**Hand-over after the visit to the schools programme**

They run robotics workshops for pupils of 12 and up and want a kit they can build in class: a small robot on wheels, with two arms that move separately. About 300 kits a year. It has to be cheap.

What they asked for:
- It should have a character that pupils warm to, and take their own toy bricks (8 mm pitch, 4.8 mm studs) as decoration.
- Storage compartment: 240 long, 130 wide, 180 mm high, with arms forward and all leads fitted. Under 350 g.
- At least 0.3 m/s on a table. It must hold a straight paper cup, 50 mm across, 90 mm tall and 20 g, and slide it forward.
- 0.13 N m at stall on each driven wheel and 0.18 N m on each arm. Nothing may break when a pupil holds one still.
- A 10 N push on its top edge, forward or back, with the base held, must not break it.
- 5 V supply, charged from ordinary USB chargers, good for a 60-minute lesson.
- With the main switch off, nothing may move while a program is being loaded.
- Pupils do the wiring, so a lead in the wrong port should do no damage.

The course is written around these 5 V boards, so they are fixed: a Nano controller (two rows of 15 pins, 15.24 mm apart), an HC-SR04 range finder (two 16 mm cans, 26 mm apart), an 8 x 8 LED display (32 mm square block on a 32 x 50 mm board), and small buzzer, line-sensor and Bluetooth boards. Together they draw 0.28 A.

Use is indoors and dry. Worn parts should be replaceable in the classroom.

The maker is a typical small educational-kit firm: 3D printers, electronics bench, laser cutter, wood and light metal workshop, with outside suppliers for circuit boards, mouldings, sheet metal, turned parts and catalogue goods.

---

**What the classroom will do to it**

Driving is the easy part. Sliding a 20 g cup takes about 0.08 N at a friction of 0.4, and rolling perhaps 0.14 N. The hard cases come from hands: 10 N on the top edge, a wheel or arm held at stall, and leads in the wrong place. I size the structure for those.

**Three points on the floor**

Two driven wheels and a swivel caster steer by speed difference and stand on any table. Four driven wheels would scrub in turns and raise the stall current from 4 x 0.65 + 0.28 = 2.9 A to 4.2 A, beyond a 3 A supply.

The wheels are the stock 60 x 8 mm ones for an FS90R continuous servo. At 110 rpm they give π x 0.06 x 110 / 60 = 0.35 m/s. Each servo lies flat against the deck's underside, so the deck sits at 30 + 12/2 = 36 mm. A one-inch furniture caster is also 36 mm high, so it needs no packing.

Each wheel needs about 0.22 N x 0.03 m / 2 = 0.003 N m, against 0.06 rated and 0.13 at stall. Stall would push 4.3 N at the tyre. Even with the whole robot on two wheels each carries only 1.5 N, so the tyres slip first, unless someone holds a wheel.

**Finding room for the battery**

A USB power bank gives regulated 5 V and charges as they ask. It is 96 x 22 x 22 mm, the largest thing on board. Under the deck it would have to start behind the line sensor, and would stick out at least 25 mm at the rear. Across the deck it would overhang the 86 mm width by 5 mm a side. Lengthwise on top, it stands beside a 54 mm wide carrier board with 4.5 mm between them. That sets the deck's rear edge 100 mm behind the face's front. The deck reaches 46 mm ahead for the arms and caster, 146 mm in all.

**Sensors as a face**

One upright plate holds the range finder as eyes, the buzzer board behind a nose hole and the display as a mouth. This gives the character without a moulded head. It is 56 mm wide and 120 mm high.

The push decides how it is held. On two 16 mm tenons alone, 10 N x 120 mm over 2 x 16 x 3²/6 = 48 mm³ is 25 MPa, and 3 mm MDF breaks near 23. A 4 mm face would bring that to 14 MPa, but needs a second sheet thickness and nothing would square it. Two 75 mm braces behind it reach past the display window, which ends at 69.7 mm. The worst face section is then beside the nose: 400 N mm over 68 mm³, 6 MPa. The braces stand 1 mm clear of the display board.

The deck takes the same moment. Across the lead holes and the sensor slot about 52 mm of width is left: 1,200 / 78 = 15 MPa. In 2 mm sheet that would be 35 MPa, so the deck is 3 mm too.

**Arms that close on a cup**

One servo with a geared pair would hold a cup, but the arms couldn't move separately. So each arm sits directly on an SG90 in a notch at the deck's side, with the shafts 74 mm apart.

The cup stands against the deck's front edge. The arms meet it 6° inward, 41 mm from their shafts and just inside their 42.8 mm reach. They are set to 8°. An SG90 stalls about 7° off its set angle, so 2° gives 0.18 x 2/7 = 0.05 N m, or 1.2 N on the cup, against 0.12 N m working torque.

At 0.18 N m stall, the case presses the notch's end walls with about 180/12 = 15 N. The deck strip ahead of the servo, 6.35 mm wide and 12 mm long, sees 9 MPa.

The arms are toy bricks, so pupils can build on them. A toy plate's underside has no seat for a servo horn, so the bottom layer is a printed ABS sole with the horn's outline sunk in it.

**Brackets for the drive servos**

Glue alone would leave the wheels' toe to the builder. A bracket with two tenons 34 mm apart and 0.2 mm of play holds it within 0.2/34, or 0.34°. The servo is screwed on by its ears with M2 screws and locking nuts. A held wheel puts 130/28 = 4.6 N on each ear.

**Two rails and awkward plugs**

The carrier feeds the four servos from one rail and the boards from another, through a diode. The programming lead reaches only the second, so with the switch off the servos are dead during an upload.

Continuous pin rows would be cheaper, but a three-way plug fits along them in wrong places. Each port is therefore its own connector, 3 mm from the next, while the plug's contacts are 2.54 mm apart. Servo ports have pins and logic ports have sockets, so a servo's plug doesn't fit a logic port. The display, which draws the most of the boards, has a keyed socket.

On the boards' own pins, the range finder's plain plug turned round would reverse its supply. So the maker fits the leads to all five boards and fixes their plugs there with hot-melt. While the buzzer is off, the display's second row of pins would still take a servo's plug, so a printed cap covers it. A 14 mm plug housing would run into the buzzer; the cap is 7.2 mm high.

**How 300 sets are made**

All wooden pieces are flat 3 mm MDF, laser-cut from one sheet thickness with no tooling. Mortises are 0.2 mm over their tenons, and the tenons have a 0.5 mm lead-in. The soles and the display's cap are printed. The carrier is FR4 from a board supplier. Servos, wheels, caster, bricks, power bank, modules and connectors are bought.

**Leads**

All four servo cases are fixed to the deck, so no lead crosses a moving joint. Servo leads run under the deck and rise through two 10 mm holes; their plugs measure 7.9 mm corner to corner. With its hot-melt peeled off, the display's plug has 5.5 mm beneath it and 6 mm pins to clear, so the deck has a window there.

**Building and mending**

1. Screw the carrier to the deck on spacers and plug in the controller.
2. Fit the drive servos on their brackets, then the wheels, caster and line sensor, whose lead goes up through the deck first.
3. Load the face with its modules, glue in the braces, then the face.
4. Fit the arm servos, horns, soles and bricks.
5. Add the power bank and radio, plug in the leads, and add the decorative brick with its flag.

Wooden joints take wood glue. Arm servos, caster, power bank, range finder, display and line sensor take hot-melt, which peels off; the buzzer and radio boards sit on adhesive foam. Lifting an arm's slope brick bares its shaft screw.

**Check against the brief**

- Compartment: met. About 207 long with the supply lead, 115 wide over the lead loops, 159 mm high.
- Mass: met by estimate. The budget is 285 g; with leads and screws it may near 300 g.
- Speed: met, 0.35 m/s unloaded; the cup barely loads the wheels.
- Cup: met by calculation, forward only. In reverse the caster swings about 10 mm ahead of the deck, so the cup must be released first.
- Stall torques: 0.13 and 0.18 N m are catalogue values at 5 V, with nothing in hand for the drop in lead, fuse, FET and shunt; to be measured on the robot.
- Held still: missed for a long hold. Stall is 0.65 A x 5 V = 3.3 W. Gripping at just under 1 W warms a servo by 30 K, so this means about 100 K, too much for motor and hot-melt. The code only eases the arms open, and nothing limits the wheels. Before release, the wheels need a current shunt like the arms', and the code must stop a held servo's pulses. Whether the servos' gears and the arm servos' hot-melt survive being held is to be tested.
- 10 N push: by calculation the wood holds, at up to about 15 MPa. The brace tenons see up to 48 N each, about 1 MPa in their glue; to be tested.
- Lesson: met by estimate. 2.5 Ah x 3.7 V x 0.85 / 5 V = 1.6 Ah, at 1.1 A while sliding a cup, is 1.4 hours.
- Safe upload: met in the circuit as planned; to be tested on the first board, since the signal wires stay connected.
- Supply: met, 5 V, charged through the power bank's own USB socket. The boards get 4.6 V behind the diode, and must be tried on that with all servos stalled.
- Worn parts: met for servos, wheels, caster, power bank and boards, which unscrew, unplug or peel off. Spares of the five boards come with their leads fixed on, the display's with its cap too. Once the plugs are keyed, spare servos and boards must come with theirs fitted.
- Toy bricks: met, with open studs on the arms and deck brick.
- Wrong plugs: missed in part. A three-way plug both turned round and set one pin outward still reverses its supply, and on the carrier the range finder's single plug and the radio's plain one can be misplaced. A servo's plug also fits the radio's pins and the display's socket, which is 13.3 x 4.2 mm inside against the plug's 7.5 x 2.4 mm. Leads need checking before switch-on. Before release, each kind of lead must get a keyed plug that enters no other kind's port on the carrier, the servos' still small enough for the deck's 10 mm holes, and the line sensor's for its 9 x 7.5 mm window. Keyed sockets are wider than the ports' 3 mm pitch, so the carrier's rows must be laid out anew for them.
- Cheap: not costed. Parts and labour must be added up for 300 kits, and the programme asked for its price limit.
- Class build: not shown; pupils must try it, glue drying included.
- Indoors and dry: met, as plain MDF is made for dry rooms.

Two more trade-offs. The supply has only 0.1 A in hand with all servos stalled, so the power bank's 3 A rating must be checked on a sample. And both arms turned fully inward would collide, so the arm code supplied with the kit stops each at 40° inward, whatever a pupil's program asks. An arm's corner then reaches 42.8 x sin 40° + 7.9 x cos 40° = 34 mm of the 37 mm to the middle. With the two arm leads swapped, each arm gets the other's limits and they can still meet, so these leads need checking too, and their new plugs must be keyed differently from each other and from the wheels'. The new keyed plugs, on leads and spares alike, aren't in the model yet.

design.py (build123d, millimetres) builds the pieces and their assembly, and ends with product, the parts list, where each made piece names the folder of its shop programs. Its other words: bodies: what moves as one, the first standing still; joins: how the copies of a body hold; joints: a tree, each at 0 in the pose drawn; rolls: how it runs on the floor; cables: drawn only; order: each copy with the way it comes from, and how far; show: about six seconds of the product at work; along: threaded on before the wire is fixed; yearly: how many are made in a year; spec: the ratings, loads, sizes and flows of such a product; drives: what moves each axis; tools: tool points with their payload. Part 1 of 2:

FILE: design.py
"""Teaching robot: two laser-cut plates, two driven wheels, a caster and two arms of toy bricks."""
import math

from build123d import *


SIDES = (-1, 1)  # left, right; the robot drives toward -y, and y = 0 is the front of the face
SUB = Mode.SUBTRACT
STANDING = (Align.CENTER, Align.CENTER, Align.MIN)

# Deck
MDF = 3
UNDERSIDE = 36
DECK = UNDERSIDE + MDF
BASE_W, BASE_FRONT = 86, -46
BASE_CORNER = 2
BASE_REAR = 100  # flush with the power bank
SLIP = 0.3  # play of a glued part in a laser-cut opening
TAB_PLAY, LEAD_IN = 0.2, 0.5  # play of a tenon in its mortise, and its chamfer
LEAD_HOLE_D, LEAD_HOLE_X, LEAD_HOLE_Y = 10, 15, 27  # pass the servo plugs
LINE_Y = 29  # rear wall of the line sensor's slot
LINE_WINDOW, TAIL_ROOM = (9, 7.5), 2.5  # opening for its header, which reaches this far behind the slot for the soldered tails
PLUG_WINDOW, PLUG_WINDOW_Y = (15, 8), 11  # lets the display's plug come off its pins

# Face; heights count from the deck
FACE_W, FACE_H = 56, 120
TENON_W, TENON_PITCH = 16, 32
EYE_D, EYE_PITCH, EYE_H = 16.3, 26, 104.5  # for the 16 mm cans of an HC-SR04
NOSE_D, NOSE_H = 12.5, 85
MOUTH, MOUTH_H = 32.3, 53.5  # for a 32 mm LED block
SCORE_W, SCORE_DEPTH = 0.6, 0.3  # scored marks outline the modules that are glued behind them
RANGE_MARK, RANGE_TAB = (45.5, 20.5), (10, 4.5)
SOUNDER_MARK, SOUNDER_TAIL = (19.5, 15.5), (17, 10)
DISPLAY_TAB = (12.4, 5.5)

# Two braces square the face and stiffen it past the display's window; depths count from its back
BRACE_PITCH, BRACE_H, BRACE_FOOT, BRACE_TIP = 37, 75, 18, 4
BRACE_TENON, BRACE_TENON_AT = 8, 11

# Micro servo SG90; heights count from the bottom of the case. The FS90R, within 0.5 of it, is drawn with the same case
SERVO_L, SERVO_W, SERVO_H = 23, 12, 22.5
SERVO_MID = SERVO_L / 2 - SERVO_W / 2  # from the shaft to the middle of the case
EAR_SPAN, EAR_PITCH, EAR_Z, EAR_T, EAR_HOLE = 32, 28, 16, 2.5, 2.2
SERVO_STALL_A = 0.65  # at 5 V
SERVO_SEAMS = (4.5, 19)
BOSS_TOP, SPLINE_TOP = 26.5, 29.5
SPLINE_D, SPLINE_ROOT, SPLINE_TEETH = 4.8, 4.3, 20
HUB_GAP = 0.4
SOCKET_DEPTH = SPLINE_TOP - BOSS_TOP - HUB_GAP
OUTLET_Z = 3.5
SHAFT_SCREW_D, SHAFT_SCREW_L, SCREW_HOLE, SCREW_WELL = 2.2, 6.5, 2.5, 5  # cuts its own thread, whose drag locks it
PILOT_D, PILOT_L = 1.7, 6.5

# Arms: a mirrored pair, both servos seated on their ears and so at one height
ARM_X, ARM_Y = BASE_W / 2 - SERVO_W / 2, -33.5
ARM_ANGLES = (-13, 1)  # from straight ahead
ARM_LIMITS = ((-90, 40), (-40, 90))  # left and right, kept by the kit's arm code: further inward, the two could meet
ARM_STUDS = 6
ARM_HEEL = 5  # the bricks reach this far behind the shaft
HORN_H, HORN_WEB, HORN_L, HORN_D, HORN_T, HORN_HOLES, HORN_PITCH = 4.2, 0.8, 16, 7, 1.5, 6, 2
HORN_TIP = 4  # width at the end of its blade
SEAT_DEPTH, SEAT_LEAD_IN, PRINT_PLAY = 2, 0.4, 0.2  # the horn's seat in the sole, and the play of a printed fit

# Toy bricks, to the sizes of the LEGO system
PITCH, BRICK_H, PLATE_H, BRICK_PLAY = 8, 9.6, 3.2, 0.2
STUD_D, STUD_H, BAR_D = 4.8, 1.7, 3.2
BRICK_WALL, BRICK_ROOF, TUBE_D, BRICK_EDGE = 1.5, 1.1, 6.5, 0.1
CLUTCH = 0.02  # a stud stands this far into the wall that grips it
HOLDER_STUD_Y = -0.1
TRIM_Y, TRIM_STUDS = -6.3, 10
POLE_H, FLAG_Z, FLAG, FLAG_T, CLIP_H = 38.4, 17.8, 15.8, 1.6, 3

# Grip: a straight cup of 20 g stands on the floor against the deck's edge, and the arms meet it at ARM_TOUCH, 6 degrees inward, 41 from their shafts.
# An SG90 stalls when it is held about 7 degrees off its set angle. Set ARM_SQUEEZE past the touch, each gives 0.05 N m of its rated 0.12
# and takes 0.19 A: 1.2 N on the cup, and under 1 W, which warms its case by 30 K.
# The cup is slid forward, and let go before the robot backs away, since the caster then swings out ahead of the deck
CUP_D, ARM_SQUEEZE = 50, 2
CUP_AHEAD = ARM_Y - BASE_FRONT + CUP_D / 2
ARM_TOUCH = math.degrees(math.acos((CUP_D / 2 + PITCH - BRICK_PLAY / 2) / math.hypot(ARM_X, CUP_AHEAD)) - math.atan2(CUP_AHEAD, ARM_X))
ARM_GRIP = round(ARM_TOUCH + ARM_SQUEEZE)

# Drive wheels: the FS90R's stock wheel with its tyre
WHEEL_D, WHEEL_W, TRACK, AXLE_Y = 60, 8, 98, 72  # 0.35 m/s at 110 rpm
AXLE_Z = UNDERSIDE - SERVO_W / 2
DRIVE_X = TRACK / 2 - WHEEL_W / 2 - HUB_GAP - BOSS_TOP  # bottom of a drive servo, which lies flat under the deck
RIM_D, RIM_T, RIDGE_D, RIDGE_W, WEB_T = 55, 1.8, 56.6, 2, 2
SPOKES, SPOKE_W, WINDOW_R = 6, 5, (8, 23)
HUB_D, HUB_H, WEB_FILLET, DRAFT = 8.4, 6.5, 0.8, 1
TREAD_GROOVES, GROOVE_W, GROOVE_DEPTH, TYRE_EDGE = 96, 0.8, 0.4, 0.6

# Each drive servo is screwed by its ears to a bracket that is tenoned into the deck
BRACKET_L, BRACKET_H, BRACKET_CORNER, BRACKET_TENON, BRACKET_TENON_PITCH = 44, 17, 3, 6, 34
BRACKET_X, BRACKET_Y = DRIVE_X + EAR_Z + EAR_T + MDF / 2, AXLE_Y - SERVO_MID
EAR_SCREW_L = 10

# Caster; heights count from the top of its plate
CASTER_Y, TRAIL, ROLLER_D, ROLLER_W = -30.5, 14, 24, 12
SWIVEL_ANGLE = 7
ROLLER_Z = ROLLER_D / 2 - UNDERSIDE
CASTER_HOLES, LOBE_R, CASTER_T = (21, 25), 5, 1
CROWN_R, CROWN_Z, FORK_W, FORK_BACK, AXLE_D = 13, -4.4, 16, 18, 4
BEAD_D, BEAD_PROUD = 2, 0.5  # ring round the fork's crown
RIB_D, RIB_AT, RIB_END = 2.4, (-9.3, 9), -22  # pressed rib down each leg
BALLS, BALL_D, RACE_R, BALL_Z = 20, 2.4, 9.5, -3.4

# Power bank, lengthwise along the right edge of the deck
BANK_L, BANK_W, BANK_WALL = 96, 22, 1.3
BANK_X, BANK_Y = 31.5, BASE_REAR - BANK_L
BANK_CAP_L, BANK_EDGE = 7, 1
BANK_A = 3  # at 5 V
CELL_D, CELL_L, CELL_Y = 18.4, 65, 6.3  # 18650 cell
BANK_BOARD_Z, BANK_BOARD_T, USB_Z = 7, 1.2, 11.1

# Pin headers and jumper plugs, 2.54 mm system
PIN_PITCH, PIN, PIN_HOLE, PIN_BODY, PIN_FREE, PIN_TAIL = 2.54, 0.64, 1, 2.5, 6, 3
ELBOW_REACH = 4  # from a right-angle header's holes to the seat of its plug
PLUG_L, PLUG_T, WIRE_DEPTH = 14, 2.4, 1
SOCKET_H = 8.5
PCB = 1.6

# Modules: width and length of their boards
RANGE_BOARD, CAN_D, CAN_H, CAN_PROUD, CAN_MOUTH, CAN_WALL = (45, 20), 16, 12, 2.5, 13, 0.5
MESH_PITCH, MESH_GAP, MESH_ANGLE = 1.1, 0.6, 30
SOUNDER_BOARD, SOUNDER_ROW = (18.5, 15), -7
DISPLAY_BOARD, BLOCK, BLOCK_T, BLOCK_WALL, BLOCK_STANDOFF = (32, 50), 32, 8, 0.4, 4
DOTS, DOT_D, DOT_PITCH = 8, 3, 4
DISPLAY_DROP = (DISPLAY_BOARD[1] - BLOCK) / 2  # the board's middle lies this far below the block's
DISPLAY_CAP_WALL = 1  # of the printed cap on its unused row
LINE_BOARD, LINE_GAP, REFLEX_H = (14, 32), 6, 7
RADIO_BOARD, RADIO_AT = (15.5, 37), (29, 76)
FOAM_PAD, SOUNDER_PADS, RADIO_PADS = (5, 5, 2), (15, 12.6), (10, 20)  # four pads under each of these boards keep its soldered tails clear

# Parts on the modules' boards, from each board's middle
RANGE_CRYSTAL_Y, RANGE_CHIP_Y, RANGE_CHIP_PITCH, SOUNDER_X = -7.5, -2, 14, 3
DISPLAY_SOCKET_PITCH, DISPLAY_DRIVER_Y, DISPLAY_CAPACITOR_AT = 8 * PIN_PITCH, -13, (12, -21.5)
LINE_TRIMMER_Y, LINE_CHIP_Y, RADIO_MODULE_Y = 3, -6, 4
NANO_CHIP_Y, NANO_PORT_Y, NANO_BUTTON_Y = 3, 18.6, -8

# Carrier board; places count from its middle
CARRIER_W, CARRIER_L, CARRIER_CORNER = 54, 66, 2
CARRIER_AT = (-11, BASE_REAR - CARRIER_L / 2)
MOUNT_PITCH, MOUNT_D, SPACER_D, SPACER_HOLE, MOUNT_SCREW_L = (46, 56), 3.2, 8, 3.4, 12
NANO_W, NANO_L, NANO_ROWS, NANO_PINS, NANO_Y = 18, 43.2, 15.24, 15, 0
PORT_X = 12.7  # signal pins; 5 V and ground follow outward
DIGITAL_PORTS, ANALOG_PORTS = 12, 8  # D2 to D13 on the right, A7 to A0 on the left
PORT_Y = NANO_Y - 3 * PIN_PITCH  # the first row, beside D2 and A7
PORT_PITCH = 3  # each port is a connector of its own, off the plugs' pitch, so that no plug fits along the like pins of its neighbours
DISPLAY_PORTS, KEYED_WAYS = ("A5", "A4", "A3"), 5  # the display's data, select and clock follow its 5 V and ground in one keyed socket
KEYED_AT = (-18, NANO_Y + PIN_PITCH)  # beside A3
SERIAL_AT, INLET_AT, SERVO_RESERVOIR_AT, LOGIC_RESERVOIR_AT = (9, -26), (22.5, 17.5), (21.5, -19.5), (-5, -27)
XH_PITCH, XH_BODY, XH_WALL, XH_FLOOR, XH_PLUG_L, XH_Y = 2.5, (7.4, 5.8, 7), 0.8, 2, 7.5, -0.5  # JST XH, whose body, given for two ways, stands off its pins
RESERVOIR_PITCH, LEAD_D = 3.5, 0.8

# Main switch, C&K OS102011MA1Q: its knob stands out over the deck's rear edge and slides across, so a fingertip meets it from either side
SWITCH_AT, SWITCH_BODY, SWITCH_WALL = (-13.5, 30.6), (8.6, 4.4, 4.7), 0.5
SWITCH_PITCH, SWITCH_HOLE, LUG_PITCH, LUG_HOLE = 2, 0.9, 8.2, 1.5
KNOB, KNOB_L, KNOB_TRAVEL = 2, 4, 2

SERVO_WIRE, JUMPER_WIRE, SUPPLY_WIRE, SUPPLY_PITCH = 1.1, 1.3, 1.5, 1.9

BLACK, WHITE, YELLOW, BOARD_BLUE, SERVO_BLUE, BANK_BLUE = "black plastic", "#f2efe8 plastic", "#f2cd37 plastic", "#0f3f7a plastic", "#141c5c plastic", "#3d9bdc plastic"


def row(count, pitch=PIN_PITCH):
    """Places of count pins or studs about their middle."""
    return [(k - (count - 1) / 2) * pitch for k in range(count)]


def pad(size, at=(0, 0, 0), mode=Mode.ADD):
    """A block that stands on the point."""
    with Locations(at):
        Box(*size, align=STANDING, mode=mode)


def peg(d, h, *places, mode=Mode.ADD):
    """Round pegs, or bores, that stand on the points."""
    with Locations(*(places or [(0, 0, 0)])):
        Cylinder(d / 2, h, align=STANDING, mode=mode)


def turned(*points):
    """The half section (radius, height) of a round piece."""
    with BuildSketch(Plane.XZ) as half:
        Polygon(*points, align=None)
    return half.sketch


# ---------------------------------------------------------------- Frame

def scores(lines, z):
    """Marks of the laser's width along straight centre lines."""
    with BuildSketch(Plane.XY.offset(z)) as marks:
        for line in lines:
            for (x0, y0), (x1, y1) in zip(line, line[1:]):
                with Locations(((x0 + x1) / 2, (y0 + y1) / 2)):
                    Rectangle(abs(x1 - x0) + SCORE_W, abs(y1 - y0) + SCORE_W)
    return marks.sketch


def face_marks():
    """Centre lines of the marks on the face: range finder, sounder, and the display's two ends."""
    x, z, tab = RANGE_MARK[0] / 2, RANGE_MARK[1] / 2, RANGE_TAB[0] / 2
    half = [(x, EYE_H - z), (x, EYE_H + z), (tab, EYE_H + z), (tab, EYE_H + z + RANGE_TAB[1])]
    finder = half + [(-u, v) for u, v in reversed(half)]
    x, z, tail = SOUNDER_MARK[0] / 2, SOUNDER_MARK[1] / 2, SOUNDER_TAIL[1] / 2
    half = [(x, z), (-x, z), (-x, tail), (-x - SOUNDER_TAIL[0], tail)]
    sounder = [(u, NOSE_H + v) for u, v in half] + [(u, NOSE_H - v) for u, v in reversed(half)]
    x, tab, top, sill = BLOCK / 2 - SCORE_W / 2, DISPLAY_TAB[0] / 2, MOUTH_H + MOUTH / 2, MOUTH_H - MOUTH / 2
    foot = MOUTH_H + BLOCK / 2 - DISPLAY_BOARD[1]
    outlet = [(-tab, top), (-tab, top + DISPLAY_TAB[1]), (tab, top + DISPLAY_TAB[1]), (tab, top)]
    inlet = [[(s * x, sill), (s * x, foot), (s * tab, foot), (s * tab, 1)] for s in SIDES]
    return [finder + finder[:1], sounder + sounder[:1], outlet, *inlet]


def tenons(width, *places):
    """Tenons through the deck, below y = 0, with their lead-in."""
    half = [(width / 2, 0), (width / 2, LEAD_IN - MDF), (width / 2 - LEAD_IN, -MDF)]
    with Locations(*[(x, 0) for x in places]):
        Polygon(*[(-x, y) for x, y in half], *reversed(half), align=None)


def make_face_plate():
    with BuildPart() as face:
        with BuildSketch():
            Rectangle(FACE_W, FACE_H, align=(Align.CENTER, Align.MIN))
            tenons(TENON_W, *row(2, TENON_PITCH))
            with Locations(*[(x, EYE_H) for x in row(2, EYE_PITCH)]):
                Circle(EYE_D / 2, mode=SUB)
            with Locations((0, NOSE_H)):
                Circle(NOSE_D / 2, mode=SUB)
            with Locations((0, MOUTH_H)):
                Rectangle(MOUTH, MOUTH, mode=SUB)
        extrude(amount=MDF)
        extrude(scores(face_marks(), MDF), amount=-SCORE_DEPTH, mode=SUB)
    return face.part


def make_face_brace():
    with BuildPart() as brace:
        with BuildSketch():
            Polygon((0, 0), (BRACE_FOOT, 0), (BRACE_TIP, BRACE_H), (0, BRACE_H), align=None)
            tenons(BRACE_TENON, BRACE_TENON_AT)
        extrude(amount=MDF)
    return brace.part


def make_servo_bracket():
    """Hangs from the deck, with y pointing down; the gear cap of an FS90R passes through it, and the ears bear on it."""
    with BuildPart() as bracket:
        with BuildSketch() as outline:
            Rectangle(BRACKET_L, BRACKET_H, align=(Align.CENTER, Align.MIN))
            fillet(outline.vertices().group_by(Axis.Y)[-1], BRACKET_CORNER)
            tenons(BRACKET_TENON, *row(2, BRACKET_TENON_PITCH))
            Rectangle(SERVO_L + TAB_PLAY, SERVO_W + TAB_PLAY, align=(Align.CENTER, Align.MIN), mode=SUB)
            with Locations(*[(x, SERVO_W / 2) for x in row(2, EAR_PITCH)]):
                Circle(EAR_HOLE / 2, mode=SUB)
        extrude(amount=MDF)
    return bracket.part


MOUNTS = [(x, y) for x in row(2, MOUNT_PITCH[0]) for y in row(2, MOUNT_PITCH[1])]


def base_marks():
    """Centre line of the mark under the deck: the sides and rear of the caster's plate."""
    x, y = (pitch / 2 + LOBE_R + SCORE_W / 2 for pitch in CASTER_HOLES)
    return [[(-x, CASTER_Y), (-x, CASTER_Y + y), (x, CASTER_Y + y), (x, CASTER_Y)]]


def make_base_plate():
    with BuildPart() as base:
        with BuildSketch():
            with Locations((0, (BASE_FRONT + BASE_REAR) / 2)):
                RectangleRounded(BASE_W, BASE_REAR - BASE_FRONT, BASE_CORNER)
            # notches for the SG90 arm servos, whose ears lie on the deck
            with Locations(*[(s * ARM_X, ARM_Y + SERVO_MID) for s in SIDES]):
                Rectangle(SERVO_W + SLIP, SERVO_L + SLIP, mode=SUB)
            # mortises for the face, its braces and the drive servos' brackets
            with Locations(*[(x, MDF / 2) for x in row(2, TENON_PITCH)]):
                Rectangle(TENON_W + TAB_PLAY, MDF + TAB_PLAY, mode=SUB)
            with Locations(*[(x, MDF + BRACE_TENON_AT) for x in row(2, BRACE_PITCH)]):
                Rectangle(MDF + TAB_PLAY, BRACE_TENON + TAB_PLAY, mode=SUB)
            with Locations((0, BRACKET_Y)), GridLocations(2 * BRACKET_X, BRACKET_TENON_PITCH, 2, 2):
                Rectangle(MDF + TAB_PLAY, BRACKET_TENON + TAB_PLAY, mode=SUB)
            # the slot holds both edges of the line sensor's board; the window passes its header in front and the tails behind
            with Locations((0, LINE_Y)):
                Rectangle(LINE_BOARD[0] + SLIP, PCB + SLIP, align=(Align.CENTER, Align.MAX), mode=SUB)
            with Locations((0, LINE_Y + TAIL_ROOM)):
                Rectangle(*LINE_WINDOW, align=(Align.CENTER, Align.MAX), mode=SUB)
            with Locations((0, PLUG_WINDOW_Y)):
                RectangleRounded(*PLUG_WINDOW, BASE_CORNER, mode=SUB)
            with Locations(*[(s * LEAD_HOLE_X, LEAD_HOLE_Y) for s in SIDES]):
                Circle(LEAD_HOLE_D / 2, mode=SUB)
            with Locations(CARRIER_AT), Locations(*MOUNTS):
                Circle(SPACER_HOLE / 2, mode=SUB)
        extrude(amount=MDF)
        extrude(scores(base_marks(), 0), amount=SCORE_DEPTH, mode=SUB)
    return base.part


def make_board_spacer():
    with BuildPart() as spacer:
        with BuildSketch():
            Circle(SPACER_D / 2)
            Circle(SPACER_HOLE / 2, mode=SUB)
        extrude(amount=MDF)
    return spacer.part


def pan_screw(d, length, head_d, head_h, point):
    """Pan head screw with its cross recess; point is the length and the taper of its tip."""
    with BuildPart() as screw:
        peg(head_d, head_h)
        fillet(screw.edges().sort_by(Axis.Z)[-1], head_h / 2)
        peg(d, length, (0, 0, -length))
        chamfer(screw.edges().sort_by(Axis.Z)[0], *point, reference=screw.faces().filter_by(GeomType.CYLINDER).sort_by(Axis.Z)[0])
        for size in ((d, d / 4), (d / 4, d)):
            pad((*size, head_h), (0, 0, head_h / 3), SUB)
    return screw.part


def make_shaft_screw():
    return pan_screw(SHAFT_SCREW_D, SHAFT_SCREW_L, 4.2, 1.8, (1.8, 0.9))


def make_board_screw():
    return pan_screw(3, MOUNT_SCREW_L, 5.6, 2.4, (0.3, 0.3))


def make_ear_screw():
    return pan_screw(2, EAR_SCREW_L, 4, 1.6, (0.25, 0.25))


def locking_nut(d, flats, hexagon_h, height):
    """ISO 10511 nut, locked by its nylon ring."""
    with BuildPart() as nut:
        with BuildSketch():
            RegularPolygon(flats / 2, 6, major_radius=False)
        extrude(amount=hexagon_h)
        with Locations((0, 0, hexagon_h)):
            Cone(0.475 * flats, 0.4 * flats, height - hexagon_h, align=STANDING)
        peg(d, height, mode=SUB)
    return nut.part


def make_board_nut():
    return locking_nut(3, 5.5, 2.4, 4)


def make_ear_nut():
    return locking_nut(2, 4, 1.6, 2.2)


def make_foam_pad():
    with BuildPart() as foam:
        pad(FOAM_PAD)
    return foam.part


# ---------------------------------------------------------------- Servos, horns and wheels

def spline(z):
    """Section of the micro servo's 4.8 mm output spline."""
    with BuildSketch(Plane.XY.offset(z)) as teeth:
        Polygon(*[Vector((SPLINE_ROOT if k % 2 else SPLINE_D) / 2, 0).rotate(Axis.Z, k * 180 / SPLINE_TEETH) for k in range(2 * SPLINE_TEETH)], align=None)
    return teeth.sketch


def spline_socket(seat):
    """Socket for the servo's spline with its lead-in, and the hole and head room of the screw that bears at seat."""
    extrude(spline(0), amount=SOCKET_DEPTH, mode=SUB)
    Cone(SPLINE_D / 2 + 0.2, SPLINE_ROOT / 2 - 0.1, LEAD_IN, align=STANDING, mode=SUB)
    peg(SCREW_HOLE, seat, mode=SUB)
    peg(SCREW_WELL, HUB_H, (0, 0, seat), mode=SUB)


def servo_case():
    with BuildPart() as case:
        with BuildSketch() as plan:
            with Locations((0, SERVO_MID)):
                RectangleRounded(SERVO_W, SERVO_L, 0.8)
        extrude(amount=SERVO_H)
        for z in SERVO_SEAMS:
            with BuildSketch(Plane.XY.offset(z)):
                add(plan.sketch)
                offset(amount=0.5)
                with Locations((0, SERVO_MID)):
                    RectangleRounded(SERVO_W - 0.4, SERVO_L - 0.4, 0.6, mode=SUB)
            extrude(amount=0.2, mode=SUB)
        with BuildSketch(Plane.XY.offset(EAR_Z)):
            with Locations((0, SERVO_MID)):
                RectangleRounded(SERVO_W, EAR_SPAN, 0.8)
                with GridLocations(0, EAR_PITCH, 1, 2):
                    Circle(EAR_HOLE / 2, mode=SUB)
                with GridLocations(0, EAR_SPAN, 1, 2):
                    Rectangle(1.1, EAR_SPAN - EAR_PITCH, mode=SUB)
        extrude(amount=EAR_T)
        # housings of the output gear and of the gear pin
        with BuildSketch(Plane.XY.offset(SERVO_H)):
            Circle(SERVO_W / 2 - 0.2)
            with Locations((0, SERVO_W / 2)):
                Circle(2.8)
        extrude(amount=BOSS_TOP - SERVO_H)
        chamfer(case.faces().sort_by(Axis.Z)[-1].edges(), 0.3)
        # the output's bush, and the room of its gear
        peg(SPLINE_D + 0.1, BOSS_TOP - SERVO_H, (0, 0, SERVO_H), mode=SUB)
        peg(10, 2.2, (0, 0, SERVO_H - 0.1), mode=SUB)
        # outlet of the lead, and the four case screws' cross heads in their wells
        pad((3 * SERVO_WIRE + 0.5, 2 * WIRE_DEPTH, SERVO_WIRE + 0.4), (0, -SERVO_W / 2, OUTLET_Z - SERVO_WIRE / 2 - 0.2), SUB)
        wells = [(x, SERVO_MID + y, 0) for x in row(2, SERVO_W - 3.2) for y in row(2, SERVO_L - 3.2)]
        peg(2.4, 0.8, *wells, mode=SUB)
        with BuildSketch(Plane.XY.offset(0.8)):
            with Locations(*wells):
                Circle(1)
                Rectangle(1.4, 0.35, mode=SUB)
                Rectangle(0.35, 1.4, mode=SUB)
        extrude(amount=-0.6)
    return case.part


def servo_output():
    """Output gear with its journal, its spline and the pilot hole of the screw."""
    with BuildPart() as output:
        peg(9.6, 2, (0, 0, SERVO_H))
        peg(SPLINE_D, BOSS_TOP - SERVO_H, (0, 0, SERVO_H))
        extrude(spline(BOSS_TOP), amount=SPLINE_TOP - BOSS_TOP)
        peg(PILOT_D, PILOT_L, (0, 0, SPLINE_TOP - PILOT_L), mode=SUB)
    return output.part


def make_arm_servo():
    return servo_case()


def make_arm_servo_output():
    return servo_output()


def make_drive_servo():
    return servo_case()


def make_drive_servo_output():
    return servo_output()


def horn_plan(play=0):
    """The horn from above: its hub, and the blade that tapers toward -y."""
    hub, tip = (HORN_D + play) / 2, (HORN_TIP + play) / 2
    across = Vector(1, 0).rotate(Axis.Z, -math.degrees(math.asin((hub - tip) / HORN_L)))
    flank = [across * hub, across * tip - Vector(0, HORN_L)]
    with BuildSketch() as plan:
        Polygon(*[(-p.X, p.Y) for p in flank], *[(p.X, p.Y) for p in reversed(flank)], align=None)
        Circle(hub)
        with Locations((0, -HORN_L)):
            Circle(tip)
    return plan.sketch


def make_horn():
    with BuildPart() as horn:
        peg(HORN_D, HORN_H)
        with BuildSketch(Plane.XY.offset(HORN_H)):
            add(horn_plan())
            with Locations(*[(0, k * HORN_PITCH - HORN_L) for k in range(HORN_HOLES)]):
                Circle(0.5, mode=SUB)
        extrude(amount=-HORN_T)
        spline_socket(SOCKET_DEPTH + HORN_WEB)
    return horn.part


def rim_seat():
    """The rim's outside from its inner face to its outer one: drafted from the ridge that keeps the tyre on."""
    r, ridge, mid = RIM_D / 2, RIDGE_D / 2, WHEEL_W / 2
    lean = (mid - RIDGE_W / 2) * math.tan(math.radians(DRAFT))
    half = [(r - lean, 0), (r, mid - RIDGE_W / 2), (ridge, mid - RIDGE_W / 4)]
    return half + [(x, WHEEL_W - z) for x, z in reversed(half)]


def make_wheel():
    mid, slope = WHEEL_W / 2, math.tan(math.radians(DRAFT))
    inside, hub, low, high = RIM_D / 2 - RIM_T, HUB_D / 2, mid - WEB_T / 2, mid + WEB_T / 2
    with BuildPart() as wheel:
        revolve(turned(*rim_seat(), (inside + low * slope, WHEEL_W), (inside, high), (hub, high), (hub - (HUB_H - high) * slope, HUB_H),
                       (0, HUB_H), (0, 0), (hub - low * slope, 0), (hub, low), (inside, low), (inside + low * slope, 0)), Axis.Z)
        roots = wheel.edges().filter_by(GeomType.CIRCLE).filter_by_position(Axis.Z, low - 0.1, high + 0.1)
        fillet([edge for edge in roots if edge.radius < RIM_D / 2 + 0.1], WEB_FILLET)
        with BuildSketch() as windows:
            Circle(WINDOW_R[1])
            Circle(WINDOW_R[0], mode=SUB)
            with PolarLocations(RIM_D / 4, SPOKES):
                Rectangle(RIM_D / 2, SPOKE_W, mode=SUB)
            fillet(windows.vertices(), 1.5)
        extrude(amount=WHEEL_W, mode=SUB)
        spline_socket(mid)
        fillet(wheel.edges().filter_by(GeomType.CIRCLE).filter_by_position(Axis.Z, mid - 0.1, mid + 0.1).sort_by(SortBy.RADIUS)[-1], 0.4)
    return wheel.part


def make_tyre():
    r = WHEEL_D / 2
    with BuildPart() as tyre:
        revolve(turned(*rim_seat(), (r - TYRE_EDGE, WHEEL_W), (r, WHEEL_W - TYRE_EDGE), (r, TYRE_EDGE), (r - TYRE_EDGE, 0)), Axis.Z)
        with BuildSketch():
            with PolarLocations(r, TREAD_GROOVES, start_angle=180 / TREAD_GROOVES):
                Rectangle(2 * GROOVE_DEPTH, GROOVE_W)
        extrude(amount=WHEEL_W, mode=SUB)
    return tyre.part


# ---------------------------------------------------------------- Caster

def race():
    """Groove of the swivel's balls."""
    with Locations((0, 0, BALL_Z)):
        Torus(RACE_R, BALL_D / 2 + 0.02, mode=SUB)


def make_caster_plate():
    x, y = (pitch / 2 for pitch in CASTER_HOLES)
    with BuildPart() as plate:
        with BuildSketch() as outline:
            Rectangle(2 * x + LOBE_R, 2 * y + LOBE_R + 1)
            with GridLocations(*CASTER_HOLES, 2, 2):
                Circle(LOBE_R)
            Circle(CROWN_R + 1.5)
            fillet(outline.vertices(), 2)
            with GridLocations(*CASTER_HOLES, 2, 2):
                Circle(2, mode=SUB)
            Circle(CROWN_R, mode=SUB)
        extrude(amount=-CASTER_T)
        # dished middle with the upper race
        revolve(turned((2, -1.4), (CROWN_R - 2, -1.4), (CROWN_R - 0.5, 0), (CROWN_R + 0.2, 0), (CROWN_R + 0.2, -CASTER_T), (CROWN_R - 1.5, -2.4), (2, -2.4)), Axis.Z)
        race()
    return plate.part


def make_caster_ball():
    with BuildPart() as ball:
        Sphere(BALL_D / 2)
    return ball.part


def make_caster_rivet():
    under = CROWN_Z - CASTER_T - 0.1
    with BuildPart() as rivet:
        revolve(turned((0, -0.3), (3, -0.3), (4, -1.4), (2, -1.4), (2, under), (4, under), (3, under - 1.2), (0, under - 1.2)), Axis.Z)
    return rivet.part


def fork_plan(inset):
    """The fork from above: round at the swivel, and drawn in to two flat legs."""
    with BuildSketch(Plane.XY.offset(CROWN_Z - inset)) as plan:
        Circle(CROWN_R - inset)
        with Locations((-FORK_BACK, 0)):
            Rectangle(2 * FORK_BACK - 4, FORK_W - 2 * inset)
        fillet(plan.vertices().filter_by_position(Axis.X, -CROWN_R, 0), 4 + inset)
    return plan.sketch


def make_caster_fork():
    eye = FORK_BACK - TRAIL
    with BuildPart() as fork:
        extrude(fork_plan(0), amount=-UNDERSIDE)
        fillet(fork.faces().sort_by(Axis.Z)[-1].edges(), 1.2)
        with Locations((0, 0, CROWN_Z - BEAD_D / 2 - 0.1)):
            Torus(CROWN_R + BEAD_PROUD - BEAD_D / 2, BEAD_D / 2)
        ribs = [(RIB_AT[0], s * RIB_AT[1], RIB_END) for s in SIDES]
        peg(RIB_D, CROWN_Z - BEAD_D / 2 - RIB_END, *ribs)
        with Locations(*ribs):
            Sphere(RIB_D / 2)
        extrude(fork_plan(CASTER_T), amount=-UNDERSIDE, mode=SUB)
        with BuildSketch(Plane.XZ):
            Polygon((-FORK_BACK + 1.5, 0), (-FORK_BACK, ROLLER_Z), (-TRAIL + 3, ROLLER_Z - 2.6), (6, CROWN_Z - 4), (CROWN_R + 1, CROWN_Z - 1.6), (CROWN_R + 1, 0), align=None)
            with Locations((-TRAIL, ROLLER_Z)):
                Circle(eye)
                Circle(AXLE_D / 2, mode=SUB)
        extrude(amount=CROWN_R + 1, both=True, mode=Mode.INTERSECT)
        peg(4.2, -CROWN_Z + CASTER_T, (0, 0, CROWN_Z - CASTER_T), mode=SUB)
        race()
    return fork.part


def make_caster_axle():
    leg = FORK_W / 2
    half = [(AXLE_D / 2, leg), (3.3, leg), (3.3, leg + 1.5), (2.8, leg + 2.2), (2.1, leg + 2.2), (1.7, leg + 0.8), (0, leg + 0.2)]
    with BuildPart() as axle:
        revolve(turned(*[(r, -z) for r, z in reversed(half)], *half), Axis.Z)
    return axle.part


def make_caster_wheel():
    r, side, hub = ROLLER_D / 2, ROLLER_W / 2, FORK_W / 2 - CASTER_T - 0.3
    half = [(r, side), (8.3, side), (7.7, side - 1.2), (4, side - 1.2), (3.6, hub), (AXLE_D / 2 + 0.1, hub)]
    with BuildPart() as wheel:
        revolve(turned(*[(x, -z) for x, z in reversed(half)], *half), Axis.Z)
        fillet(wheel.edges().filter_by(GeomType.CIRCLE).group_by(SortBy.RADIUS)[-1], 2.2)
    return wheel.part


# ---------------------------------------------------------------- Toy bricks

def span(studs):
    return studs * PITCH - BRICK_PLAY


def underside(nx, ny, depth):
    """Hollows a brick, and leaves the tubes or pins that grip the studs below."""
    wall = 2 * (BRICK_WALL + CLUTCH)
    pad((span(nx) - wall, span(ny) - wall, depth), mode=SUB)
    between = [(x, y, 0) for x in row(max(nx - 1, 1), PITCH) for y in row(max(ny - 1, 1), PITCH)]
    if min(nx, ny) > 1:
        peg(TUBE_D + 2 * CLUTCH, depth, *between)
        peg(STUD_D, depth, *between, mode=SUB)
    elif max(nx, ny) > 1:
        peg(BAR_D + 2 * CLUTCH, depth, *between)


def brick(nx, ny, height):
    with BuildPart() as piece:
        Box(span(nx), span(ny), height, align=STANDING)
        chamfer(piece.edges(), BRICK_EDGE)
        underside(nx, ny, height - BRICK_ROOF)
        peg(STUD_D, STUD_H, *[(x, y, height) for x in row(nx, PITCH) for y in row(ny, PITCH)])
        fillet(piece.edges().group_by(Axis.Z)[-1], 0.2)
    return piece.part


def make_arm_sole():
    """Has the outside of a 2 x 6 plate, but is printed solid round a seat for the horn, which a toy plate lacks"""
    shaft = Pos(0, span(ARM_STUDS) / 2 - ARM_HEEL)
    with BuildPart() as sole:
        Box(span(2), span(ARM_STUDS), PLATE_H, align=STANDING)
        # the seat has the horn's outline: its flanks take the torque, the hub's bore centres it and lets the driver in
        extrude(shaft * horn_plan(PRINT_PLAY), amount=SEAT_DEPTH, mode=SUB)
        chamfer(sole.faces().sort_by(Axis.Z)[0].inner_wires()[0].edges(), SEAT_LEAD_IN)
        peg(HORN_D + PRINT_PLAY, PLATE_H, shaft.position, mode=SUB)
        # the studs only locate the bricks, which are glued on; none stands beside the bore
        peg(STUD_D - PRINT_PLAY, STUD_H, *[(x, y, PLATE_H) for x in row(2, PITCH) for y in row(ARM_STUDS, PITCH)[:-1]])
        chamfer(sole.edges().group_by(Axis.Z)[-1], 0.3)
    return sole.part


def make_arm_brick():
    return brick(1, ARM_STUDS - 2, BRICK_H)


def make_arm_top():
    return brick(2, ARM_STUDS - 2, PLATE_H)


def make_arm_cap():
    return brick(2, 1, PLATE_H)


def make_arm_slope():
    end = span(2) / 2
    with BuildPart() as slope:
        with BuildSketch(Plane.YZ):
            Polygon((-end, 0), (end, 0), (end, STUD_H), (0, BRICK_H), (-end, BRICK_H), align=None)
        extrude(amount=end, both=True)
        chamfer(slope.edges(), BRICK_EDGE)
        underside(2, 2, STUD_H + 0.2)
        pad((span(2) - 2 * BRICK_WALL, 3, BRICK_H - BRICK_ROOF), (0, -PITCH / 2 - 0.8, 0), SUB)
        peg(STUD_D, STUD_H, *[(x, -PITCH / 2, BRICK_H) for x in row(2, PITCH)])
    return slope.part


def make_trim_brick():
    return brick(TRIM_STUDS, 1, BRICK_H)


def make_flag_holder():
    """Headlight brick: a square opening in front, a hollow stud in the recess behind."""
    end, recess, middle = span(1) / 2, 1.6, BRICK_H - PITCH / 2
    with BuildPart() as holder:
        with BuildSketch(Plane.YZ):
            Polygon((-end, 0), (end, 0), (end, recess), (end - recess, recess), (end - recess, BRICK_H), (-end, BRICK_H), align=None)
        extrude(amount=end, both=True)
        peg(STUD_D, STUD_H, (0, HOLDER_STUD_Y, BRICK_H))
        with BuildSketch(Plane.XZ.offset(recess - end)):
            with Locations((0, middle)):
                Circle(STUD_D / 2)
        extrude(amount=-STUD_H)
        with BuildSketch(Plane.XZ.offset(end)):
            with Locations((0, middle)):
                Rectangle(STUD_D, STUD_D)
        extrude(amount=-STUD_D, mode=SUB)
        with BuildSketch(Plane.XZ):
            with Locations((0, middle)):
                Circle(BAR_D / 2)
        extrude(amount=-PITCH, mode=SUB)
        underside(1, 1, STUD_H + 0.1)
    return holder.part


def make_flag_pole():
    with BuildPart() as pole:
        peg(6.4, PLATE_H)
        peg(STUD_D, PLATE_H + STUD_H)
        peg(BAR_D, POLE_H)
        fillet(pole.edges().sort_by(Axis.Z)[-1], BAR_D / 2 - 0.1)
        peg(STUD_D - 2 * CLUTCH, STUD_H + 0.2, mode=SUB)
    return pole.part


def make_flag():
    hoist = PITCH / 2 + 0.6
    with BuildPart() as flag:
        pad((FLAG, FLAG_T, FLAG), (hoist + FLAG / 2, 0, 0))
        for z in (0, FLAG - CLIP_H):
            with BuildSketch(Plane.XY.offset(z)):
                Circle(BAR_D / 2 + 1.1)
                Rectangle(hoist, FLAG_T, align=(Align.MIN, Align.CENTER))
                Circle(BAR_D / 2 - CLUTCH, mode=SUB)
                Rectangle(BAR_D, BAR_D - 0.4, align=(Align.MAX, Align.CENTER), mode=SUB)
            extrude(amount=CLIP_H)
    return flag.part


# ---------------------------------------------------------------- Headers and plugs

def header(ways, tail):
    """Straight pin header along x, standing on its board."""
    with BuildPart() as strip:
        pad((ways * PIN_PITCH - 0.1, PLUG_T, PIN_BODY))
        with BuildSketch(Plane.XY.offset(-tail)):
            with GridLocations(PIN_PITCH, 0, ways, 1):
                Rectangle(PIN, PIN)
        extrude(amount=tail + PIN_BODY + PIN_FREE)
    return strip.part


def elbow_header(ways):
    """Right-angle pin header along x, whose pins point to +y."""
    with BuildPart() as strip:
        pad((ways * PIN_PITCH - 0.1, PIN_BODY, PIN_BODY), (0, ELBOW_REACH - PIN_BODY / 2, 0))
        for x in row(ways):
            pad((PIN, PIN, PIN_TAIL + PIN_BODY / 2), (x, 0, -PIN_TAIL))
            pad((PIN, ELBOW_REACH + PIN_FREE + PIN / 2, PIN), (x, (ELBOW_REACH + PIN_FREE - PIN / 2) / 2, (PIN_BODY - PIN) / 2))
    return strip.part


def plug(ways):
    """Jumper housing with its sprung contacts: mouth at z = 0, wires at the top."""
    with BuildPart() as housing:
        pad((ways * PIN_PITCH - 0.1, PLUG_T, PLUG_L))
        for x in row(ways):
            pad((PIN - 0.04, PIN - 0.04, PIN_FREE + 0.5), (x, 0, 0), SUB)
            pad((1.4, 0.6, 3), (x, PLUG_T / 2, 6), SUB)
        peg(JUMPER_WIRE + 0.2, WIRE_DEPTH, *[(x, 0, PLUG_L - WIRE_DEPTH) for x in row(ways)], mode=SUB)
    return housing.part


def pin_plug(ways):
    """Jumper housing with pins, for a socket: seat at z = 0, wires at the top."""
    with BuildPart() as housing:
        add(plug(ways))
        for x in row(ways):
            pad((PIN, PIN, 2 * PIN_FREE + 0.5), (x, 0, -PIN_FREE))
    return housing.part


def make_plug_1():
    return pin_plug(1)


def make_pin_plug_3():
    return pin_plug(3)


def make_plug_3():
    return plug(3)


def make_plug_4():
    return plug(4)


def make_plug_5():
    return plug(5)


def module_board(size, holes=()):
    with BuildPart() as board:
        with BuildSketch():
            RectangleRounded(*size, 0.5)
            for hole in holes:
                with Locations(hole):
                    Circle(PIN_HOLE / 2, mode=SUB)
        extrude(amount=PCB)
    return board.part


def chip(length, width, height, legs, pitch):
    """A chip with a row of legs along each side."""
    with BuildPart() as package:
        pad((length, width, height))
        chamfer(package.edges().group_by(Axis.Z)[-1], 0.2)
        with BuildSketch():
            with GridLocations(pitch, 0, legs, 1):
                Rectangle(pitch / 3, width + 2)
        extrude(amount=height / 2)
    return package.part


# ---------------------------------------------------------------- Range finder: the eyes

RANGE_ROW = RANGE_BOARD[1] / 2 - 2


def make_range_board():
    return module_board(RANGE_BOARD, [(x, RANGE_ROW) for x in row(4)])


def make_range_can():
    """Aluminium can with a rolled rim, and the cone of its piezo disc inside."""
    r, mouth = CAN_D / 2, CAN_MOUTH / 2
    with BuildPart() as can:
        revolve(turned((0, 0), (r, 0), (r, CAN_H), (mouth, CAN_H), (mouth, CAN_H - CAN_WALL), (r - CAN_WALL, CAN_H - CAN_WALL), (r - CAN_WALL, 2), (1.5, 2), (1.5, 6), (3.5, 8), (3.2, 8), (0, 6.5)), Axis.Z)
        fillet(can.edges().filter_by(GeomType.CIRCLE).group_by(Axis.Z)[-1].sort_by(SortBy.RADIUS)[-1], 0.7)
    return can.part


def make_range_mesh():
    weave = row(int(CAN_MOUTH / MESH_PITCH), MESH_PITCH)
    with BuildPart() as mesh:
        with BuildSketch():
            Circle(CAN_D / 2 - CAN_WALL)
            with Locations(*[(x, y) for x in weave for y in weave if math.hypot(x, y) < CAN_MOUTH / 2 - MESH_GAP]):
                Rectangle(MESH_GAP, MESH_GAP, mode=SUB)
        extrude(amount=-0.3)
    return mesh.part


def make_range_crystal():
    with BuildPart() as crystal:
        with BuildSketch():
            SlotOverall(10, 3.8)
        extrude(amount=3.5)
    return crystal.part


def make_range_chip():
    return chip(8.7, 3.9, 1.6, 7, 1.27)


def make_range_header():
    return header(4, PIN_TAIL)


# ---------------------------------------------------------------- Sounder: the nose

def make_sounder_board():
    return module_board(SOUNDER_BOARD, [(SOUNDER_ROW, y) for y in row(3)])


def make_sounder():
    with BuildPart() as sounder:
        peg(12, 8.5)
        chamfer(sounder.edges().sort_by(Axis.Z)[-1], 0.4)
        peg(2, 2, (0, 0, 6.5), mode=SUB)
    return sounder.part


def make_sounder_header():
    return header(3, PIN_TAIL)


# ---------------------------------------------------------------- Display: the mouth

DISPLAY_ROW = DISPLAY_BOARD[1] / 2 - ELBOW_REACH


def make_display_block():
    """Reflector with a well for each of the 64 LEDs."""
    with BuildPart() as block:
        pad((BLOCK, BLOCK, BLOCK_T))
        pad((BLOCK - 2 * BLOCK_WALL, BLOCK - 2 * BLOCK_WALL, BLOCK_T / 2), mode=SUB)
        with GridLocations(DOT_PITCH, DOT_PITCH, DOTS, DOTS):
            Cylinder(DOT_D / 2, BLOCK_T, align=STANDING, mode=SUB)
    return block.part


def make_display_resin():
    """The milky resin that fills the reflector and its wells."""
    with BuildPart() as resin:
        pad((BLOCK - 2 * BLOCK_WALL, BLOCK - 2 * BLOCK_WALL, BLOCK_T / 2))
        with GridLocations(DOT_PITCH, DOT_PITCH, DOTS, DOTS):
            Cylinder(DOT_D / 2, BLOCK_T, align=STANDING)
    return resin.part


def make_display_board():
    return module_board(DISPLAY_BOARD, [(x, s * DISPLAY_ROW) for x in row(5) for s in SIDES])


def make_display_socket():
    with BuildPart() as socket:
        pad((8 * PIN_PITCH, PIN_BODY, BLOCK_STANDOFF))
    return socket.part


def make_display_driver():
    return chip(30, 6.4, 5, 12, PIN_PITCH)


def make_display_capacitor():
    with BuildPart() as capacitor:
        peg(4, 7)
        chamfer(capacitor.edges().sort_by(Axis.Z)[-1], 0.3)
    return capacitor.part


def make_display_header():
    return elbow_header(5)


def make_display_cap():
    """Covers the display's unused row, whose bare pins would take a servo's plug."""
    x, y, z = 4 * PIN_PITCH + PIN + 2 * PRINT_PLAY, PIN + 2 * PRINT_PLAY, PIN_FREE + PRINT_PLAY
    with BuildPart() as cover:
        pad((x + 2 * DISPLAY_CAP_WALL, y + 2 * DISPLAY_CAP_WALL, z + DISPLAY_CAP_WALL))
        pad((x, y, z), mode=SUB)
    return cover.part


# ---------------------------------------------------------------- Line sensor and radio

LINE_ROW = LINE_BOARD[1] / 2 - ELBOW_REACH
RADIO_ROW = RADIO_BOARD[1] / 2 - ELBOW_REACH


def make_line_board():
    return module_board(LINE_BOARD, [(x, LINE_ROW) for x in row(3)])


def make_line_sensor():
    """TCRT5000: an infrared LED and a phototransistor that look along -y."""
    with BuildPart() as sensor:
        pad((10.2, REFLEX_H - 1, 5.8), (0, (REFLEX_H + 1) / 2, 0))
        with BuildSketch(Plane.XZ):
            with Locations(*[(x, 2.9) for x in row(2, 3.6)]):
                Circle(1.5)
        extrude(amount=-1)
    return sensor.part


def make_line_trimmer():
    with BuildPart() as trimmer:
        pad((6.8, 6.8, 4.8))
        pad((3, 0.7, 1), (0, 0, 3.8), SUB)
    return trimmer.part


def make_line_chip():
    return chip(4.9, 3.9, 1.6, 4, 1.27)


def make_line_header():
    return elbow_header(3)


def make_radio_board():
    return module_board(RADIO_BOARD, [(x, -RADIO_ROW) for x in row(4)])


def make_radio_module():
    with BuildPart() as module:
        pad((13, 27, 0.8))
        pad((6, 6, 1), (0, 2, 0.8))
        pad((8, 6, 1), (0, -7, 0.8))
    return module.part


def make_radio_header():
    return elbow_header(4)


# ---------------------------------------------------------------- Controller and its carrier

NANO_HOLES = [(x, y) for x in row(2, NANO_ROWS) for y in row(NANO_PINS)]
DIGITAL, ANALOG = [f"D{k + 2}" for k in range(DIGITAL_PORTS)], [f"A{k}" for k in reversed(range(ANALOG_PORTS))]
PORTS = {name: (side, k) for side, names in ((1, DIGITAL), (-1, ANALOG)) for k, name in enumerate(names) if name not in DISPLAY_PORTS}  # side and row of each port


def port(side, number, column=1):
    """A pin of a port on the carrier: column 0 is the signal, 1 is 5 V, 2 is ground."""
    return side * (PORT_X + column * PIN_PITCH), PORT_Y + number * PORT_PITCH

def make_carrier_board():
    ports = [port(side, number, column) for side, number in PORTS.values() for column in range(3)]
    with BuildPart() as board:
        with BuildSketch():
            RectangleRounded(CARRIER_W, CARRIER_L, CARRIER_CORNER)
            with Locations(*MOUNTS):
                Circle(MOUNT_D / 2, mode=SUB)
            with Locations(*ports, *[(x, NANO_Y + y) for x, y in NANO_HOLES]):
                Circle(PIN_HOLE / 2, mode=SUB)
            for at, pitch, ways, d in ((SERIAL_AT, PIN_PITCH, (4, 1), PIN_HOLE), (INLET_AT, XH_PITCH, (1, 2), PIN_HOLE), (KEYED_AT, XH_PITCH, (KEYED_WAYS, 1), PIN_HOLE),
                                       (SWITCH_AT, SWITCH_PITCH, (3, 1), SWITCH_HOLE), (SWITCH_AT, LUG_PITCH, (2, 1), LUG_HOLE),
                                       (SERVO_RESERVOIR_AT, RESERVOIR_PITCH, (2, 1), LEAD_D), (LOGIC_RESERVOIR_AT, RESERVOIR_PITCH, (2, 1), LEAD_D)):
                with Locations(at), GridLocations(pitch, pitch, *ways):
                    Circle(d / 2, mode=SUB)
        extrude(amount=PCB)
    return board.part


def make_port_header():
    return header(3, PIN_TAIL)


def make_serial_strip():
    return header(4, PIN_TAIL)


def socket_strip(ways):
    with BuildPart() as socket:
        pad((ways * PIN_PITCH + 0.4, PIN_BODY, SOCKET_H))
        for x in row(ways):
            pad((PIN, PIN, PIN_TAIL), (x, 0, -PIN_TAIL))
            pad((PIN - 0.04, PIN - 0.04, PIN_FREE + 0.5), (x, 0, SOCKET_H - PIN_FREE - 0.5), SUB)
    return socket.part


def make_port_socket():
    return socket_strip(3)


def make_controller_socket():
    return socket_strip(NANO_PINS)


def make_controller_board():
    return module_board((NANO_W, NANO_L), NANO_HOLES)


def make_controller_pins():
    return header(NANO_PINS, PCB + 1)


def make_controller_chip():
    with BuildPart() as package:  # TQFP-32
        pad((7, 7, 1.1))
        with BuildSketch():
            with GridLocations(0.8, 0, 8, 1):
                Rectangle(0.35, 9)
            with GridLocations(0, 0.8, 1, 8):
                Rectangle(9, 0.35)
        extrude(amount=0.5)
    return package.part


def make_controller_port():
    with BuildPart() as socket:  # USB mini-B
        pad((7.7, 9.2, 4))
        pad((6.9, 7, 3.1), (0, 1.1, 0.45), SUB)
    return socket.part


def make_controller_button():
    with BuildPart() as button:
        pad((6, 3.5, 1.8))
        pad((2.6, 1.3, 2.5))
    return button.part


SWITCH_ROOM = [size - 2 * SWITCH_WALL for size in SWITCH_BODY]


def make_main_switch():
    w, t, h = SWITCH_BODY
    with BuildPart() as switch:  # right-angle slide switch, whose knob points to +y
        pad(SWITCH_BODY)
        pad(SWITCH_ROOM, (0, 0, SWITCH_WALL), SUB)
        pad((KNOB + KNOB_TRAVEL + 0.2, t / 2, KNOB + 0.2), (0, t / 2, (h - KNOB - 0.2) / 2), SUB)
        for x in row(3, SWITCH_PITCH):
            pad((0.6, 0.4, PIN_TAIL), (x, 0, -PIN_TAIL))
        for x in row(2, LUG_PITCH):
            pad((w - LUG_PITCH, 1.2, PIN_TAIL), (x, 0, -PIN_TAIL))
    return switch.part


def make_switch_knob():
    w, t, h = SWITCH_ROOM
    with BuildPart() as knob:
        pad((w - KNOB_TRAVEL, t - 0.1, h - 0.1), (0, 0, SWITCH_WALL + 0.05))
        reach = SWITCH_BODY[1] / 2 + KNOB_L
        pad((KNOB, reach, KNOB), (0, reach / 2, (SWITCH_BODY[2] - KNOB) / 2))
    return knob.part


def xh_sizes(ways):
    """Width, depth and height of a JST XH socket, and the places of its two keys."""
    w, t, h = XH_BODY
    return w + (ways - 2) * XH_PITCH, t, h, row(2, (ways - 0.5) * XH_PITCH)


def xh_socket(ways):
    w, t, h, keys = xh_sizes(ways)
    with BuildPart() as socket:  # JST XH-A, keyed by two slots
        pad((w, t, h), (0, XH_Y, 0))
        pad((w - 2 * XH_WALL, t - 2 * XH_WALL, h), (0, XH_Y, XH_FLOOR), SUB)
        for x in row(ways, XH_PITCH):
            pad((PIN, PIN, PIN_TAIL + h - 1), (x, 0, -PIN_TAIL))
        for x in keys:
            pad((1, 2 * XH_WALL, h), (x, XH_Y + t / 2 - XH_WALL / 2, 3), SUB)
    return socket.part


def xh_plug(ways, wire):
    w, t, h, keys = xh_sizes(ways)
    with BuildPart() as housing:  # JST XHP
        pad((w - 2 * XH_WALL - 0.1, t - 2 * XH_WALL - 0.1, XH_PLUG_L), (0, XH_Y, 0))
        for x in keys:
            pad((0.8, 2 * XH_WALL, h - 1), (x, XH_Y + t / 2 - XH_WALL, 1.5))
        for x in row(ways, XH_PITCH):
            pad((PIN - 0.04, PIN - 0.04, h - 2.5), (x, 0, 0), SUB)
            peg(wire + 0.2, WIRE_DEPTH, (x, 0, XH_PLUG_L - WIRE_DEPTH), mode=SUB)
    return housing.part


def make_supply_socket():
    return xh_socket(2)


def make_supply_plug():
    return xh_plug(2, SUPPLY_WIRE)


def make_keyed_socket():
    return xh_socket(KEYED_WAYS)


def make_keyed_plug():
    return xh_plug(KEYED_WAYS, JUMPER_WIRE)


# ---------------------------------------------------------------- Power bank; y counts from its front end

BANK_ROOM = BANK_W - 2 * BANK_WALL
TAB_Y, TAB_T = CELL_Y + CELL_L, 0.3
BANK_BOARD_L = BANK_L - BANK_WALL - TAB_Y - TAB_T
USB_SHELL, USB_SOCKET, USB_GRIP = (12, 4.5), (13.1, 14, 5.8), 18  # USB A


def bank_cup(start, end):
    """A length of the square shell, open at start and closed at end."""
    with BuildPart() as cup:
        pad((BANK_W, abs(end - start), BANK_W), (0, (start + end) / 2, 0))
        mouth = cup.faces().sort_by_distance((0, start, BANK_W / 2)).filter_by(Axis.Y)[0]
        fillet([edge for edge in cup.edges() if edge not in mouth.edges()], BANK_EDGE)
        chamfer(cup.faces().sort_by_distance((0, start, BANK_W / 2)).filter_by(Axis.Y)[0].edges(), 0.15)
        pad((BANK_ROOM, 2 * (abs(end - start) - BANK_WALL), BANK_ROOM), (0, start, BANK_WALL), SUB)
    return cup.part


def make_bank_shell():
    with BuildPart() as shell:
        add(bank_cup(BANK_CAP_L, BANK_L))
        # ledges under the board, and the two ports
        for s in SIDES:
            pad((2, BANK_BOARD_L, BANK_BOARD_Z - BANK_WALL), (s * (BANK_ROOM / 2 - 1), BANK_L - BANK_WALL - BANK_BOARD_L / 2, BANK_WALL))
        pad((USB_SHELL[0] + 0.6, 2 * BANK_WALL, USB_SHELL[1] + 0.6), (0, BANK_L, USB_Z - USB_SHELL[1] / 2 - 0.3), SUB)
        pad((8, 2 * BANK_WALL, 3), (0, BANK_L, BANK_BOARD_Z - 3), SUB)
    return shell.part


def make_bank_cap():
    with BuildPart() as cap:
        add(bank_cup(BANK_CAP_L, 0))
        # lugs that snap into the shell's corners
        for x in row(2, BANK_ROOM - 2):
            for z in row(2, BANK_ROOM - 2):
                pad((2, BANK_CAP_L, 2), (x, BANK_CAP_L, BANK_W / 2 + z - 1))
    return cap.part


def make_bank_cell():
    with BuildPart() as cell:
        peg(CELL_D, CELL_L)
        chamfer(cell.edges().filter_by(GeomType.CIRCLE), 0.4)
    return cell.part


def make_bank_spring():
    with BuildPart() as spring:
        peg(7, CELL_Y - BANK_WALL)
        peg(6, CELL_Y - BANK_WALL, mode=SUB)
    return spring.part


def make_bank_tab():
    with BuildPart() as tab:
        pad((8, TAB_T, 9))
    return tab.part


def make_bank_board():
    """Charging, protection and boost board with its inductor and chip."""
    with BuildPart() as board:
        pad((BANK_ROOM - 0.4, BANK_BOARD_L, BANK_BOARD_T), (0, -BANK_BOARD_L / 2, 0))
        peg(5.8, 4.5, (-4.5, 4 - BANK_BOARD_L, BANK_BOARD_T))
        pad((4, 5, 1.6), (4.5, 4 - BANK_BOARD_L, BANK_BOARD_T))
    return board.part


def make_bank_outlet():
    w, depth, h = USB_SOCKET
    with BuildPart() as socket:
        pad(USB_SOCKET, (0, -depth / 2, -h / 2))
        pad((USB_SHELL[0] - 0.04, depth - 3, USB_SHELL[1] - 0.04), (0, (3 - depth) / 2, 0.02 - USB_SHELL[1] / 2), SUB)
    return socket.part


def make_bank_inlet():
    with BuildPart() as socket:  # USB micro-B
        pad((7.5, 5, 2.5), (0, -2.5, -2.5))
        pad((6.9, 4, 1.9), (0, -2, -2.2), SUB)
    return socket.part


def make_usb_plug():
    with BuildPart() as usb:
        with BuildSketch():
            RectangleRounded(15, 7.5, 2)
        extrude(amount=USB_GRIP)
        chamfer(usb.edges().group_by(Axis.Z)[-1], 1.5)
        pad((*USB_SHELL, 12), (0, 0, -12))
        peg(SUPPLY_WIRE + 0.2, WIRE_DEPTH, *[(x, 0, USB_GRIP - WIRE_DEPTH) for x in row(2, SUPPLY_PITCH)], mode=SUB)
    return usb.part


# ---------------------------------------------------------------- Places

FLIP = Rot(0, 180, 0)
ALONG = Rot(0, 0, 90)  # turns a row of pins from x to y
ON_PCB = Pos(0, 0, PCB)
ON_ELBOW = Pos(0, ELBOW_REACH, PIN_BODY / 2) * Rot(-90, 0, 0)


def upright(y, z):
    """A board that stands across the robot, its top side toward the front."""
    return Pos(0, y, z) * Rot(90, 0, 0)


arm_servo_at = [Pos(s * ARM_X, ARM_Y, DECK - EAR_Z) for s in SIDES]
arm_shaft_at = [at * Rot(0, 0, angle) for at, angle in zip(arm_servo_at, ARM_ANGLES)]
horn_at = [at * Pos(0, 0, BOSS_TOP + HUB_GAP) for at in arm_shaft_at]
arm_at = [at * Pos(0, ARM_HEEL - span(ARM_STUDS) / 2, HORN_H - SEAT_DEPTH) for at in horn_at]
drive_at = [Plane((s * DRIVE_X, AXLE_Y, AXLE_Z), x_dir=(0, 0, s), z_dir=(s, 0, 0)).location for s in SIDES]
wheel_at = [at * Pos(0, 0, BOSS_TOP + HUB_GAP) for at in drive_at]
bracket_at = [Plane((s * BRACKET_X + MDF / 2, BRACKET_Y, UNDERSIDE), x_dir=(0, 1, 0), z_dir=(-1, 0, 0)).location for s in SIDES]
ear_at = [at * Pos(0, SERVO_MID + y, EAR_Z) for at in drive_at for y in row(2, EAR_PITCH)]
brace_at = [Plane((x - MDF / 2, MDF, DECK), x_dir=(0, 1, 0), z_dir=(1, 0, 0)).location for x in row(2, BRACE_PITCH)]
caster_at = Pos(0, CASTER_Y, UNDERSIDE)
fork_at = caster_at * Rot(0, 0, SWIVEL_ANGLE)
roller_at = fork_at * Pos(-TRAIL, 0, ROLLER_Z) * Rot(90, 0, 0)
